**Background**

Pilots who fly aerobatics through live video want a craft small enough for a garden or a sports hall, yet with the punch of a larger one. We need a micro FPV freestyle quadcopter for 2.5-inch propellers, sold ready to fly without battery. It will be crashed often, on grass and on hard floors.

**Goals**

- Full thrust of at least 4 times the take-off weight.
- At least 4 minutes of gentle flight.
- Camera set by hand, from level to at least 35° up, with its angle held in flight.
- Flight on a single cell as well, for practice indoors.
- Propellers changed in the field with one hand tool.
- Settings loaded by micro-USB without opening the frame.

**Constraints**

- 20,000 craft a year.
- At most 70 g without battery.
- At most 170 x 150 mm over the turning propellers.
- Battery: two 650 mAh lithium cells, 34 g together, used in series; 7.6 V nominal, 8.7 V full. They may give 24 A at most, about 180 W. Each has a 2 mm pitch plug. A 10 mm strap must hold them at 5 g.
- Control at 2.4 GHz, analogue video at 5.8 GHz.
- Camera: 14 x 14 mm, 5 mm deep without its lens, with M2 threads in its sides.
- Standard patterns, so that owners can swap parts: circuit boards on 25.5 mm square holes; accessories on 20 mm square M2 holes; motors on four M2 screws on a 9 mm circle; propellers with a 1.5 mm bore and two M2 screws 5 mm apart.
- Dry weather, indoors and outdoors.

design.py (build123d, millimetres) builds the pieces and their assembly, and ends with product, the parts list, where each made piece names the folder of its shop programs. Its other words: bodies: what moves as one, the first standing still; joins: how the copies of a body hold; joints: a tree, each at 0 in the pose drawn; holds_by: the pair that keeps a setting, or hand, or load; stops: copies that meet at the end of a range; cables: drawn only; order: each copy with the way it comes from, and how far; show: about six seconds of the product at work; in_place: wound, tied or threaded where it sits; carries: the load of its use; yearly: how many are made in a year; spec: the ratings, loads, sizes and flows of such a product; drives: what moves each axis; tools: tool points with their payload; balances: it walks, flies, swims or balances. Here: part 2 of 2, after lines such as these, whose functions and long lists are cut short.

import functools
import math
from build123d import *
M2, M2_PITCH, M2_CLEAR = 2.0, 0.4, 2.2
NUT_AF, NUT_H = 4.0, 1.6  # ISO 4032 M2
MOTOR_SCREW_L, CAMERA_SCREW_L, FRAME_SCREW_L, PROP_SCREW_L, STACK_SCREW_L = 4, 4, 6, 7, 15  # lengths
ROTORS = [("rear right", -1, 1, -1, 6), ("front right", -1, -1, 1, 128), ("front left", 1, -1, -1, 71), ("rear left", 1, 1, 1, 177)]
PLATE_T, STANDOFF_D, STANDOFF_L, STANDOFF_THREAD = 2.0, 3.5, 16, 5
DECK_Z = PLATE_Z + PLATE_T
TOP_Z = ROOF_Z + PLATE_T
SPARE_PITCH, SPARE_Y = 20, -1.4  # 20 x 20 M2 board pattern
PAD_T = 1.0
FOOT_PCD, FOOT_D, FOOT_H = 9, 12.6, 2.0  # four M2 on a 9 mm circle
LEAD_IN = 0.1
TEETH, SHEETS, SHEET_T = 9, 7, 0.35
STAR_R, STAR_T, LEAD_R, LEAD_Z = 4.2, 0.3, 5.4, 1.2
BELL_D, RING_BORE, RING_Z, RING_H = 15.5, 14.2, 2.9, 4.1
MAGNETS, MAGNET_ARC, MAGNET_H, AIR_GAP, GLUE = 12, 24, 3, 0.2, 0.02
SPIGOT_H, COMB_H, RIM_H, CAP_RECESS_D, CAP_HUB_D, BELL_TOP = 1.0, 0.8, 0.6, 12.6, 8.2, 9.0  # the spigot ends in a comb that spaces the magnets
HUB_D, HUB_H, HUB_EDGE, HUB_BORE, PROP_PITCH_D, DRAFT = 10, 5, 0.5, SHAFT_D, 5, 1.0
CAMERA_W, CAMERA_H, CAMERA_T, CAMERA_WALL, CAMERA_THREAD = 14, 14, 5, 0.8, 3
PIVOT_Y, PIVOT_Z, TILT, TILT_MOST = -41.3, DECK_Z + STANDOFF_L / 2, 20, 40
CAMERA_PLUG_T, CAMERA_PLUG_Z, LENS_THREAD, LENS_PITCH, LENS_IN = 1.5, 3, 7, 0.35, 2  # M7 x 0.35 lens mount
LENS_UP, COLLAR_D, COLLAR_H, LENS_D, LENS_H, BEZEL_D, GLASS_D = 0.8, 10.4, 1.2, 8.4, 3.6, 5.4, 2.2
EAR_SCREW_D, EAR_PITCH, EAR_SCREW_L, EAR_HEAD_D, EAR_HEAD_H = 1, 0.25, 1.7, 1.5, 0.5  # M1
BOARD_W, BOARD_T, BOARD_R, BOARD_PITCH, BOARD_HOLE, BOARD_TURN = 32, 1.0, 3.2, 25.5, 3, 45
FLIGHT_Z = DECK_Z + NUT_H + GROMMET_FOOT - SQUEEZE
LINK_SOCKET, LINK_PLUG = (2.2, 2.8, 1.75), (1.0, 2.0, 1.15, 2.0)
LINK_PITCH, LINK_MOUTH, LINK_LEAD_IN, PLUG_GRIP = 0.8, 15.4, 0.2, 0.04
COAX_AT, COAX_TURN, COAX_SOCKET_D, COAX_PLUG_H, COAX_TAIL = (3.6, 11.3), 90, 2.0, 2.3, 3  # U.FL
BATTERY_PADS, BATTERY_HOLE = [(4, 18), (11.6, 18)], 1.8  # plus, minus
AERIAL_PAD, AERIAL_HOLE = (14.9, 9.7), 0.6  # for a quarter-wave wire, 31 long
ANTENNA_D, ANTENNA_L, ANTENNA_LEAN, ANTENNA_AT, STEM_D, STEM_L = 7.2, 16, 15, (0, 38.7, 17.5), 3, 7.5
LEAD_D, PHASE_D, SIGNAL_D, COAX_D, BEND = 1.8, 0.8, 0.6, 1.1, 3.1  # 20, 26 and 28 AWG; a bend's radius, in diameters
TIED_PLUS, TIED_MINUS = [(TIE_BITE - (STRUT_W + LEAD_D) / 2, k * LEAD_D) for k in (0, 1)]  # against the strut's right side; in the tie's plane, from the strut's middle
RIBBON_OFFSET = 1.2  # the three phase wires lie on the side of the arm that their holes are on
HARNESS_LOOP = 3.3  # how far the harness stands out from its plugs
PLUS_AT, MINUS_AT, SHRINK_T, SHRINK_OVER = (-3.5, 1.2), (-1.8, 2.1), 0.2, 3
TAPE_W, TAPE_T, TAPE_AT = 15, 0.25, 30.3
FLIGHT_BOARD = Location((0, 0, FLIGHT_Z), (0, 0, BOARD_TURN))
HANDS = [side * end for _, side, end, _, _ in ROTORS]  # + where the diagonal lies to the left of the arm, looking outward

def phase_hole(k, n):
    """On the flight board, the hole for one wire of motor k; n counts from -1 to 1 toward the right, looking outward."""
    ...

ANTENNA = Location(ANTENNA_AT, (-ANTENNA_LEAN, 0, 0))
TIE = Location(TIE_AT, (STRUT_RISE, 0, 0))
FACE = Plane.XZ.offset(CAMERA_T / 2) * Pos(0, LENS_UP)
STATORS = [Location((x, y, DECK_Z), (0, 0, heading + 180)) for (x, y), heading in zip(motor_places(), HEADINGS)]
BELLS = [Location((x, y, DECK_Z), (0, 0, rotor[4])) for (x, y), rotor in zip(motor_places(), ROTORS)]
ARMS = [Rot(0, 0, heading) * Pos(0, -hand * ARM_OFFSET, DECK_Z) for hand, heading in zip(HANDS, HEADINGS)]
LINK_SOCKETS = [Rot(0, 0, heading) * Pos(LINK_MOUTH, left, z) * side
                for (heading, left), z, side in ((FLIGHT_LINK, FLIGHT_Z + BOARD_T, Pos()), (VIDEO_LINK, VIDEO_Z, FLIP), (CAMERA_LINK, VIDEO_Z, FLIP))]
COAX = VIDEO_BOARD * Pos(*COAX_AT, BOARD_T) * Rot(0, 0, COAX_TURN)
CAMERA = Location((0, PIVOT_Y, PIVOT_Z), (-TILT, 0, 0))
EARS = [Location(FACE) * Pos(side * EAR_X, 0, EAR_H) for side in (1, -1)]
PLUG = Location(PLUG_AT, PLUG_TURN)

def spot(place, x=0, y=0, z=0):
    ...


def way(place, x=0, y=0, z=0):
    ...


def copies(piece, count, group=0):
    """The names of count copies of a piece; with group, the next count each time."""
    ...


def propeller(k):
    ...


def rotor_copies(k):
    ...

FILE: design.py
def motor_joins(k):
    # The winding's glue is its varnish; the coat and the tape stick by themselves
    base, cap, ring, coat = (f"{piece}-{k + 1}" for piece in ("Motor base", "Bell cap", "Flux ring", "Stator coat"))
    sheets = copies("Stator sheet", SHEETS, k)
    return [*[[sheet, base, "glue"] for sheet in sheets], *[[lower, upper, "glue"] for lower, upper in zip(sheets, sheets[1:])],
            [coat, sheets[-1], "glue"], [f"Winding-{k + 1}", coat, "glue"],
            *[[bearing, base, "press"] for bearing in copies("Bearing outer ring", 2, k)],
            [f"Shaft-{k + 1}", cap, "press"], [ring, cap, "glue"], *[[magnet, ring, "glue"] for magnet in copies("Magnet", MAGNETS, k)],
            [f"Shaft clip-{k + 1}", f"Shaft-{k + 1}", "snap"], [f"Arm tape-{k + 1}", "Bottom plate-1", "glue"]]


UP, DOWN = [0, 0, 1], [0, 0, -1]


def put(names, side=None, travel=10):
    step = {"put": [names] if isinstance(names, str) else names}
    return {**step, "from": side, "travel": travel} if side else step


def motor_steps(k):
    n, outer, inner, washers = k + 1, copies("Bearing outer ring", 2, k), copies("Bearing inner ring", 2, k), copies("Shaft washer", 2, k)
    # Each finished bell is spun and balanced, with a few milligrams of epoxy putty between two magnets
    bell = [put(f"Bell cap-{n}"), put(f"Shaft-{n}", DOWN, 8), put(f"Flux ring-{n}", DOWN, 4), put(copies("Magnet", MAGNETS, k), DOWN, 5), put(washers[1], DOWN, 9)]
    first, *others = copies("Stator sheet", SHEETS, k)
    stator = [put(first), *[put(sheet, UP, 2) for sheet in others], {"put": [f"Stator coat-{n}"], "in_place": "poured"}, {"put": [f"Winding-{n}"], "in_place": "wound"}]
    motor = [put(f"Motor base-{n}"), put([outer[0], inner[0]], DOWN, 4), put([outer[1], inner[1]], UP, 4),
             put(f"@stator {n}", UP, 7), put(f"@bell {n}", UP, 10), put(washers[0], DOWN, 3), put(f"Shaft clip-{n}", way(BELLS[k], x=-1), 4)]
    return [{"group": f"bell {n}", "steps": bell}, {"group": f"stator {n}", "steps": stator}, {"group": f"motor {n}", "steps": motor},
            put(f"@motor {n}", UP), put(copies("Motor screw", 4, k), DOWN, 6)]


def cable(d, finish, *corners, ends_on="frame"):
    """Straight runs from corner to corner, joined by bends of BEND diameters' radius."""
    spots = [Vector(*corner) for corner in corners]
    runs = [(end - start).normalized() for start, end in zip(spots, spots[1:])]
    marks = [(spots[0], runs[0])]
    for corner, before, after in zip(spots[1:], runs, runs[1:]):
        half = math.radians(before.get_angle(after)) / 2
        reach, inset = BEND * d * math.tan(half), BEND * d * (1 / math.cos(half) - 1)
        marks += [(corner - before * reach, before), (corner + (after - before).normalized() * inset, (before + after).normalized()), (corner + after * reach, after)]
    return {"d": d, "finish": finish, "through": [*[["frame", list(at), list(heading)] for at, heading in marks], [ends_on, list(spots[-1]), list(runs[-1])]]}


def phase_wire(k, n):
    """From a winding, along the arm under the tape, and up through its hole in the flight board; n counts toward the right, looking outward."""
    stator, arm, hand, lying = STATORS[k], ARMS[k], HANDS[k], PHASE_D / 2 + LEAD_IN
    off_motor = [spot(stator, r, n * PHASE_D, LEAD_Z) for r in (LEAD_R, BELL_D / 2 + 1)]
    on_arm = [spot(arm, TAPE_AT + x, hand * RIBBON_OFFSET - n * PHASE_D, lying) for x in (TAPE_W / 2 + 1, -TAPE_W / 2 - 1.5 - hand * n * PHASE_D / 2)]
    rising = [spot(FLIGHT_BOARD, *phase_hole(k, n), z) for z in (DECK_Z + lying - FLIGHT_Z, BOARD_T)]
    return cable(PHASE_D, "black plastic", *off_motor, *on_arm, *rising)


def link_pole(k, pole, out=0):
    return spot(LINK_SOCKETS[k], LINK_PLUG[3] + out, pole * LINK_PITCH, LINK_SOCKET[2] / 2)


def harness_wire(pole):
    """One of four, in a loop at the front right edge from the flight board to the video board, pole to like pole."""
    out = HARNESS_LOOP + pole * LINK_PITCH
    return cable(SIGNAL_D, "black plastic", link_pole(0, pole), link_pole(0, pole, out), link_pole(1, pole, out), link_pole(1, pole))


def camera_wire(pole, colour):
    """It arches behind the camera, which leaves slack for the tilt."""
    at_plug = [spot(CAMERA, pole * LINK_PITCH, CAMERA_T / 2 + CAMERA_PLUG_T + out, CAMERA_PLUG_Z) for out in (8 - pole * LINK_PITCH / 2, 0)]
    arch = (9 + 0.75 * pole * LINK_PITCH, -24 - 0.75 * pole * LINK_PITCH, 13)
    return cable(SIGNAL_D, f"{colour} plastic", link_pole(2, -pole), link_pole(2, -pole, 2.5 + 0.75 * pole * LINK_PITCH), arch, *at_plug, ends_on="camera")


def tied(at, *along):
    """Places on the straight run of a wire through the tie."""
    return [spot(TIE, at[0], y, at[1]) for y in along]


def antenna_leads():
    """The video antenna's coaxial lead along the left of the tail, and the receiver's stiff wire, which stands out behind in free air."""
    coax = cable(COAX_D, "black plastic", *[spot(COAX, COAX_TAIL + out, 0, COAX_PLUG_H - COAX_D / 2) for out in (0, 8)],
                 (3.9, 29, 5.6), *[spot(ANTENNA, z=-STEM_L - out) for out in (4.2, 0)])
    aerial = cable(AERIAL_HOLE, "black plastic", *[spot(FLIGHT_BOARD, *AERIAL_PAD, z) for z in (0, BOARD_T + 2)], (8.5, 20, 10), (8, 44.5, 7))
    return [coax, aerial]


def battery_wire(colour, pad, at_tie, along, loop, in_sleeve, straight):
    """Up through its hole in the tab and over in one full bend, through the tie, round the antenna, and straight for its last stretch into the plug."""
    through_tie = tied(at_tie, *along)
    foot = spot(FLIGHT_BOARD, *pad)
    return cable(LEAD_D, f"{colour} plastic", foot, (*foot[:2], through_tie[0][2]), *through_tie, *loop, spot(PLUG, *in_sleeve, -straight), spot(PLUG, *in_sleeve))


def screw(name, length, grams, lock="thread lock"):
    """Screws that clamp plastic, which thread lock can craze, have a nylon patch."""
    return {"bought": f"{name} M2x{length} with {lock}", "material": "steel", "finish": "blackened steel", "grams": grams,
            "threads": [{"male": True, "d": M2, "pitch": M2_PITCH, "from": [0, 0, 0], "to": [0, 0, -length]}]}


def tapped(*runs):
    return [{"male": False, "d": M2, "pitch": M2_PITCH, "from": list(start), "to": list(end)} for start, end in runs]


def lens_mount(male):
    return {"male": male, "d": LENS_THREAD, "pitch": LENS_PITCH, "from": spot(FACE, z=COLLAR_H), "to": spot(FACE, z=-LENS_IN)}


def ear_thread(male, place):
    return {"male": male, "d": EAR_SCREW_D, "pitch": EAR_PITCH, "from": spot(place), "to": spot(place, z=-EAR_SCREW_L)}


def bought(name, material, finish, grams, **more):
    return {"bought": name, "material": material, "finish": finish, "grams": grams, **more}


def made(folder, material, finish, **more):
    return {"folder": folder, "material": material, "finish": finish, **more}


CAMERA_UNIT = "FPV nano camera 14 x 14 mm, brass M2 inserts, 5 V 0.12 A, 2.1 mm lens"
BEARING_UNIT = "ball bearing 681X ZZ 1.5x4x2"
# By estimate a rotor hovers at 15,300 rpm and 1.6 A. At full throttle it draws 6 A for 1.1 N at 32,500 rpm: 4.64 V of back-EMF and 1.14 V in the 0.19 ohm
# of winding, wires and switches, which is what 7.6 V leaves after 24 A in the 0.075 ohm of cells, plug and lead. Unloaded in a dive it reaches 40,000 rpm.
# Full cells would give 7.3 A; the firmware reads the shunt and takes the throttle back to 24 A in all.
KV, PEAK_AMPS, LASTING_AMPS, LOADED_RPM = 7000, 6, 4, 40000
BATTERY_KG, THRUST, THRUST_TO_WEIGHT = 0.034, 1.2, 5  # thrust of one rotor, in newtons; the cells and their strap are not fitted
TORQUE_PER_AMP = 60 / (2 * math.pi * KV)
AXES = [f"{name} rotor" for name, *_ in ROTORS]
SOCKETS, PLUGS = [*copies("Signal socket", 2), "Camera socket-1"], [*copies("Signal plug", 2), "Camera plug-1"]


def spin(degrees):
    return {axis: rotor[3] * degrees for axis, rotor in zip(AXES, ROTORS)}


product = {
    "name": "2.5-inch FPV freestyle quadcopter",
    "yearly": 20000,
    "pieces": {
        "Bottom plate": made("bottom_plate", "FR4", "#e2e5ec plastic"),
        "Top plate": made("top_plate", "phenolic laminate", "#e2e5ec plastic"),
        "Battery pad": made("battery_pad", "rubber", "black rubber"),
        "Standoff": made("standoff", "aluminium 6061-T6", "#1e1e22 anodised aluminium",
                         threads=tapped(((0, 0, 0), (0, 0, STANDOFF_THREAD)), ((0, 0, STANDOFF_L), (0, 0, STANDOFF_L - STANDOFF_THREAD)))),
        "Left cheek": made("left_cheek", "PA6", "black plastic"),
        "Right cheek": made("right_cheek", "PA6", "black plastic"),
        "Antenna holder": made("antenna_holder", "TPU", "black plastic"),
        "Motor base": made("motor_base", "aluminium 6061-T6", "#1e1e22 anodised aluminium"),
        "Stator sheet": made("stator_sheet", "electrical steel M270-35A", "steel"),
        "Bell cap": made("bell_cap", "aluminium 6061-T6", "#1e1e22 anodised aluminium"),
        "Flux ring": made("flux_ring", "mild steel S235", "#66686e nickel"),
        "Shaft": made("shaft", "stainless steel 420", "stainless steel"),
        "Clockwise propeller": made("clockwise_propeller", "PA6", "#f5372b translucent plastic"),
        "Anticlockwise propeller": made("anticlockwise_propeller", "PA6", "#f5372b translucent plastic"),
        "Flight board": made("flight_board", "FR4", "black plastic"),
        "Video board": made("video_board", "FR4", "black plastic"),
        "Shield can": made("shield_can", "nickel silver", "nickel silver"),
        "Shield pad": made("shield_pad", "rubber", "black rubber"),
        "Stator coat": bought("insulating epoxy resin, class H", "resin", "#2f7d4f plastic", 0.04),  # laid on the bonded stack and cured
        "Winding": bought("three-phase motor winding of enamelled copper wire 0.25, 7000 rpm/V, 8.7 V 6 A, with its three 26 AWG leads", "copper", "copper", 1.0),
        "Magnet": bought("neodymium arc magnet N48SH 3 x 2.8 x 0.9", "neodymium", "nickel", 0.056),
        "Bearing outer ring": bought(BEARING_UNIT, "steel", "steel", 0.09),
        "Bearing inner ring": bought(BEARING_UNIT, "steel", "steel", 0.03),
        "Shaft washer": bought("shim washer 1.5 x 2.2 x 0.2", "brass", "brass", 0.003),
        "Shaft clip": bought("E-clip JIS B 2805 1.2", "spring steel", "blackened steel", 0.01, flexible=True),
        "Motor screw": screw("button head screw", MOTOR_SCREW_L, 0.15),
        "Camera screw": screw("button head screw", CAMERA_SCREW_L, 0.15, "nylon locking patch"),
        "Frame screw": screw("button head screw", FRAME_SCREW_L, 0.19),
        "Propeller screw": screw("button head screw", PROP_SCREW_L, 0.21, "nylon locking patch"),
        "Stack screw": screw("button head screw", STACK_SCREW_L, 0.37),
        "Top screw": screw("countersunk socket screw", FRAME_SCREW_L, 0.15),
        "Stack nut": {"bought": "ISO4032 M2", "finish": "blackened steel"},
        "Top nut": bought("nylon hexagon nut M2", "PA6", "black plastic", 0.02, threads=tapped(((0, 0, 0), (0, 0, NUT_H)))),
        "Grommet": bought("damping grommet M2 for a 3 mm hole", "silicone", "grey rubber", 0.05),
        "Arm tape": bought("adhesive cloth tape 15 mm", "fabric", "black fabric", 0.08),
        "Signal socket": bought("socket DF52, 0.8 mm, 4 poles, 1.5 A, side entry", "PA6", "#f0ead8 plastic", 0.04),
        "Signal plug": bought("keyed plug DF52, 0.8 mm, 4 poles, 1.5 A, with its crimped 28 AWG leads", "PA6", "#f0ead8 plastic", 0.12),
        "Camera socket": bought("socket DF52, 0.8 mm, 3 poles, 1.5 A, side entry", "PA6", "#f0ead8 plastic", 0.03),
        "Camera plug": bought("keyed plug DF52, 0.8 mm, 3 poles, 1.5 A, with its crimped 28 AWG leads", "PA6", "#f0ead8 plastic", 0.09),
        "USB socket": bought("USB micro-B socket, upright", "stainless steel", "stainless steel", 0.3),
        "Antenna socket": bought("U.FL coaxial socket", "brass", "gold", 0.02),
        "Antenna plug": bought("U.FL coaxial plug", "brass", "gold", 0.05),
        "Antenna": bought("5.8 GHz video antenna with coaxial lead", "ABS", "#f5281e plastic", 1.5),
        "Camera body": bought(CAMERA_UNIT, "ABS", "#2c2c30 plastic", 0.8,
                              threads=[lens_mount(False), *[ear_thread(False, ear) for ear in EARS],
                                       *tapped(*[((s * CAMERA_W / 2, 0, 0), (s * (CAMERA_W / 2 - CAMERA_THREAD), 0, 0)) for s in (1, -1)])]),
        "Camera lens": bought(CAMERA_UNIT, "glass", "black plastic", 1.2, threads=[lens_mount(True)]),
        "Lens screw": bought(CAMERA_UNIT, "steel", "steel", 0.02, threads=[ear_thread(True, Pos())]),
        "Camera board": bought(CAMERA_UNIT, "FR4", "black plastic", 0.7),
        "Cable tie": bought("cable tie 1.8 mm", "PA6", "black plastic", 0.06),
        "Battery plug": bought("twin battery plug 2 mm with solid pins, two cells in series, 8.7 V, with its 20 AWG silicone lead", "PA6", "#efe9d6 plastic", 2.6),
        "Fuse": bought("chip fuse 1206, 25 A, breaks 150 A at 8.7 V or more", "FR4", "#2f7d4f plastic", 0.01),
        "Capacitor": bought("electrolytic capacitor 100 uF 16 V, 5 x 11", "aluminium", "#33333c plastic", 0.45),
        "Lead sleeve": bought("clear heat-shrink sleeve 13 mm", "PVC", "clear", 0.14),
    },
    "bodies": {"frame": [], **{axis: rotor_copies(k) for k, axis in enumerate(AXES)},
               "camera": ["Camera body-1", "Camera lens-1", "Camera board-1", *copies("Lens screw", 2), *copies("Camera screw", 2)]},
    "joins": [*[join for k in range(4) for join in motor_joins(k)],
              ["Battery pad-1", "Top plate-1", "glue"], ["Shield can-1", "Video board-1", "solder"], ["Shield pad-1", "Shield can-1", "glue"],
              ["USB socket-1", "Flight board-1", "solder"], ["Antenna socket-1", "Video board-1", "solder"], ["Antenna plug-1", "Antenna socket-1", "press"],
              *[[socket, board, "solder"] for socket, board in zip(SOCKETS, ("Flight board-1", "Video board-1", "Video board-1"))],
              *[[plug, socket, "press"] for plug, socket in zip(PLUGS, SOCKETS)],  # plugs are pushed in and pulled out by hand
              ["Antenna holder-1", "Standoff-3", "press"], ["Antenna-1", "Antenna holder-1", "snap"], ["Cable tie-1", "Antenna holder-1", "tie"],
              ["Fuse-1", "Battery plug-1", "solder"], ["Capacitor-1", "Battery plug-1", "solder"], ["Lead sleeve-1", "Capacitor-1", "crimp"]],  # the sleeve is shrunk on by heat
    "joints": [*[{"name": axis, "type": "hinge", "on": "frame", "moves": axis, "at": spot(place), "axis": UP} for axis, place in zip(AXES, BELLS)],
               {"name": "camera tilt", "type": "hinge", "on": "frame", "moves": "camera", "at": spot(CAMERA), "axis": [-1, 0, 0],
                "range": [-TILT, TILT_MOST - TILT], "holds_by": ["Camera body-1", "Left cheek-1"]}],
    "stops": [{"joint": "camera tilt", "at": at, "between": ["Camera body-1", "Left cheek-1"]} for at in (-TILT, TILT_MOST - TILT)],
    "drives": [{"joint": axis, "by": [f"Winding-{k + 1}", f"Flux ring-{k + 1}"], "rated": LASTING_AMPS * TORQUE_PER_AMP, "peak": PEAK_AMPS * TORQUE_PER_AMP,
                "speed": LOADED_RPM * 6, "brake": False} for k, axis in enumerate(AXES)],
    "tools": [{"on": "Battery pad-1", "at": [0, 0, TOP_Z + PAD_T], "payload_kg": BATTERY_KG}],
    "balances": True,
    # Battery rail: two cells in series through the twin plug, 7.6 V (8.7 V full), 24 A peak; the red and the black lead end on the flight board's tab.
    # A 25 A fuse links the twin plug's two sockets, ahead of the lead. The plug is keyed, the divider warns of flat cells, a shunt meters the current, and the regulators limit their own.
    # The twin plug is the one that these cells have. Its solid pins bear about 9 A for good, against 7 A in hover, and full throttle only in bursts of seconds.
    # The firmware reckons the plug's heat from the shunt and takes the throttle back to 9 A in all before the plug overheats.
    # Twelve 22 uF ceramic capacitors, one across each half bridge, take the switching ripple; the can at the plug damps the lead.
    # Drive rail: a step-up converter on the flight board holds 7.2 V or more for the gate drivers and the 5 V converter, on two cells that sag and on one
    # A single cell flies with a shorting plug in the twin plug's other socket; it is packed with the craft, not fitted.
    # 5 V rail: step-down converter on the flight board, 1 A; it feeds the video board with 0.6 A through the harness, and the camera through its red and black wire.
    # 3.3 V rails, 0.5 A each: one on the video board, one for the speed controllers, and one for controller, gyro and receiver, which is all that USB feeds.
    # Each rotor: its own speed controller on the flight board (gate driver, six 12 A switches, 6 A peak), through three phase wires under the arm's tape.
    # They are soldered into the board, since the plugs that would fit there bear only 1 to 3 A
    # A rotor that gives no back-EMF gets a fifth of the duty at most, 9 A, and is switched off after three tries.
    # At 4 A a motor loses about 3 W. It needs its propeller's wash, through the cap's vents and the foot's scallops, and then warms by an estimated 40 to 80 K.
    # The phase wires also carry the back-EMF that stands for an encoder. There is no brake but the controller's.
    # Sensors: gyro, shunt and battery divider on the flight board; the camera's white wire goes to the video board, whose coaxial lead feeds the antenna.
    # Stop: no button; the motors stop on disarming, on loss of the signal at the receiver's wire, or when the battery is pulled.
    "cables": [*[phase_wire(k, n) for k in range(4) for n in (-1, 0, 1)], *[harness_wire(pole) for pole in (-1.5, -0.5, 0.5, 1.5)],
               *[camera_wire(pole, colour) for pole, colour in ((-1, "white"), (0, "black"), (1, "red"))], *antenna_leads(),
               battery_wire("red", BATTERY_PADS[0], TIED_PLUS, (-2.9, 1.8), [(-5.9, 40.4, 21.8), (-0.4, 33.9, 26.6)], PLUS_AT, 14.3),
               battery_wire("black", BATTERY_PADS[1], TIED_MINUS, (-2.5, 5.2), [(-0.8, 35.7, 23.8)], MINUS_AT, 14)],
    "order": [put("Bottom plate-1"), put(copies("Stack screw", 4), DOWN, 16), put(copies("Stack nut", 4), UP, 14),
              *[step for k in range(4) for step in motor_steps(k)],
              {"group": "flight board", "steps": [put("Flight board-1"), put("Signal socket-1", UP, 4), put("USB socket-1", DOWN, 4), put(copies("Grommet", 4), DOWN, 5)]},
              put("@flight board", UP, 16),
              {"put": copies("Arm tape", 4), "in_place": "wound"},
              {"group": "video board", "steps": [put("Video board-1"), put(["Signal socket-2", "Camera socket-1"], DOWN, 4), put(["Antenna socket-1", "Shield can-1"], UP, 4),
                                                 put("Shield pad-1", UP, 3), put(copies("Grommet", 4, 1), DOWN, 5)]},
              put("@video board", UP), put(copies("Top nut", 4), UP, 5),
              *[put(plug, way(place, x=1), 3) for plug, place in zip(PLUGS, LINK_SOCKETS)],
              put(copies("Standoff", 3), UP), put(copies("Frame screw", 3), DOWN, 8),
              {"group": "camera", "steps": [put(["Camera body-1", "Camera lens-1", "Camera board-1", *copies("Lens screw", 2)]),
                                            put("Left cheek-1", [1, 0, 0], 4), put("Right cheek-1", [-1, 0, 0], 4),
                                            put("Camera screw-1", [1, 0, 0], 6), put("Camera screw-2", [-1, 0, 0], 6)]},
              put("@camera", UP, 18), put("Antenna holder-1", UP, 18), put("Antenna-1", way(ANTENNA, z=1)), put("Antenna plug-1", UP, 4),
              {"group": "battery lead", "steps": [put("Battery plug-1"), put("Fuse-1", way(PLUG, z=-1), 4), put("Capacitor-1", way(PLUG, z=-1), 4), put("Lead sleeve-1", way(PLUG, z=-1), 15)]},
              put("@battery lead", UP),  # its wires are soldered into the tab, which the iron reaches from behind
              {"put": ["Cable tie-1"], "in_place": "tied"},
              put("Top plate-1", [0, -1, 0], 80), put(copies("Top screw", 3), UP, 8), put("Battery pad-1", UP, 3),
              put([propeller(k) for k in range(4)], UP), put(copies("Propeller screw", 8), UP, 9)],
    "show": [{"move": {"camera tilt": -TILT}, "seconds": 0.7}, {"move": {"camera tilt": TILT_MOST - TILT}, "seconds": 0.9}, {"move": {"camera tilt": 0}, "seconds": 0.5},
             {"move": spin(360), "seconds": 1.2}, {"move": spin(3240), "seconds": 3, "steady": True}],
    "carries": [{"on": ["Battery pad-1"], "newtons": BATTERY_KG * 9.81 * THRUST_TO_WEIGHT}],
    "spec": {"grams": 66.1, "volts": 7.6, "watts": 180,
             "mates": [["Flight board-1", f"holes {BOARD_PITCH}"], ["Top plate-1", f"holes {SPARE_PITCH}"], ["Motor base-1", f"PCD {FOOT_PCD}"]],
             "loads": [{"on": propeller(k), "newtons": THRUST, "way": UP, "at": spot(place, z=BELL_TOP + HUB_H)} for k, place in enumerate(BELLS)]},
}
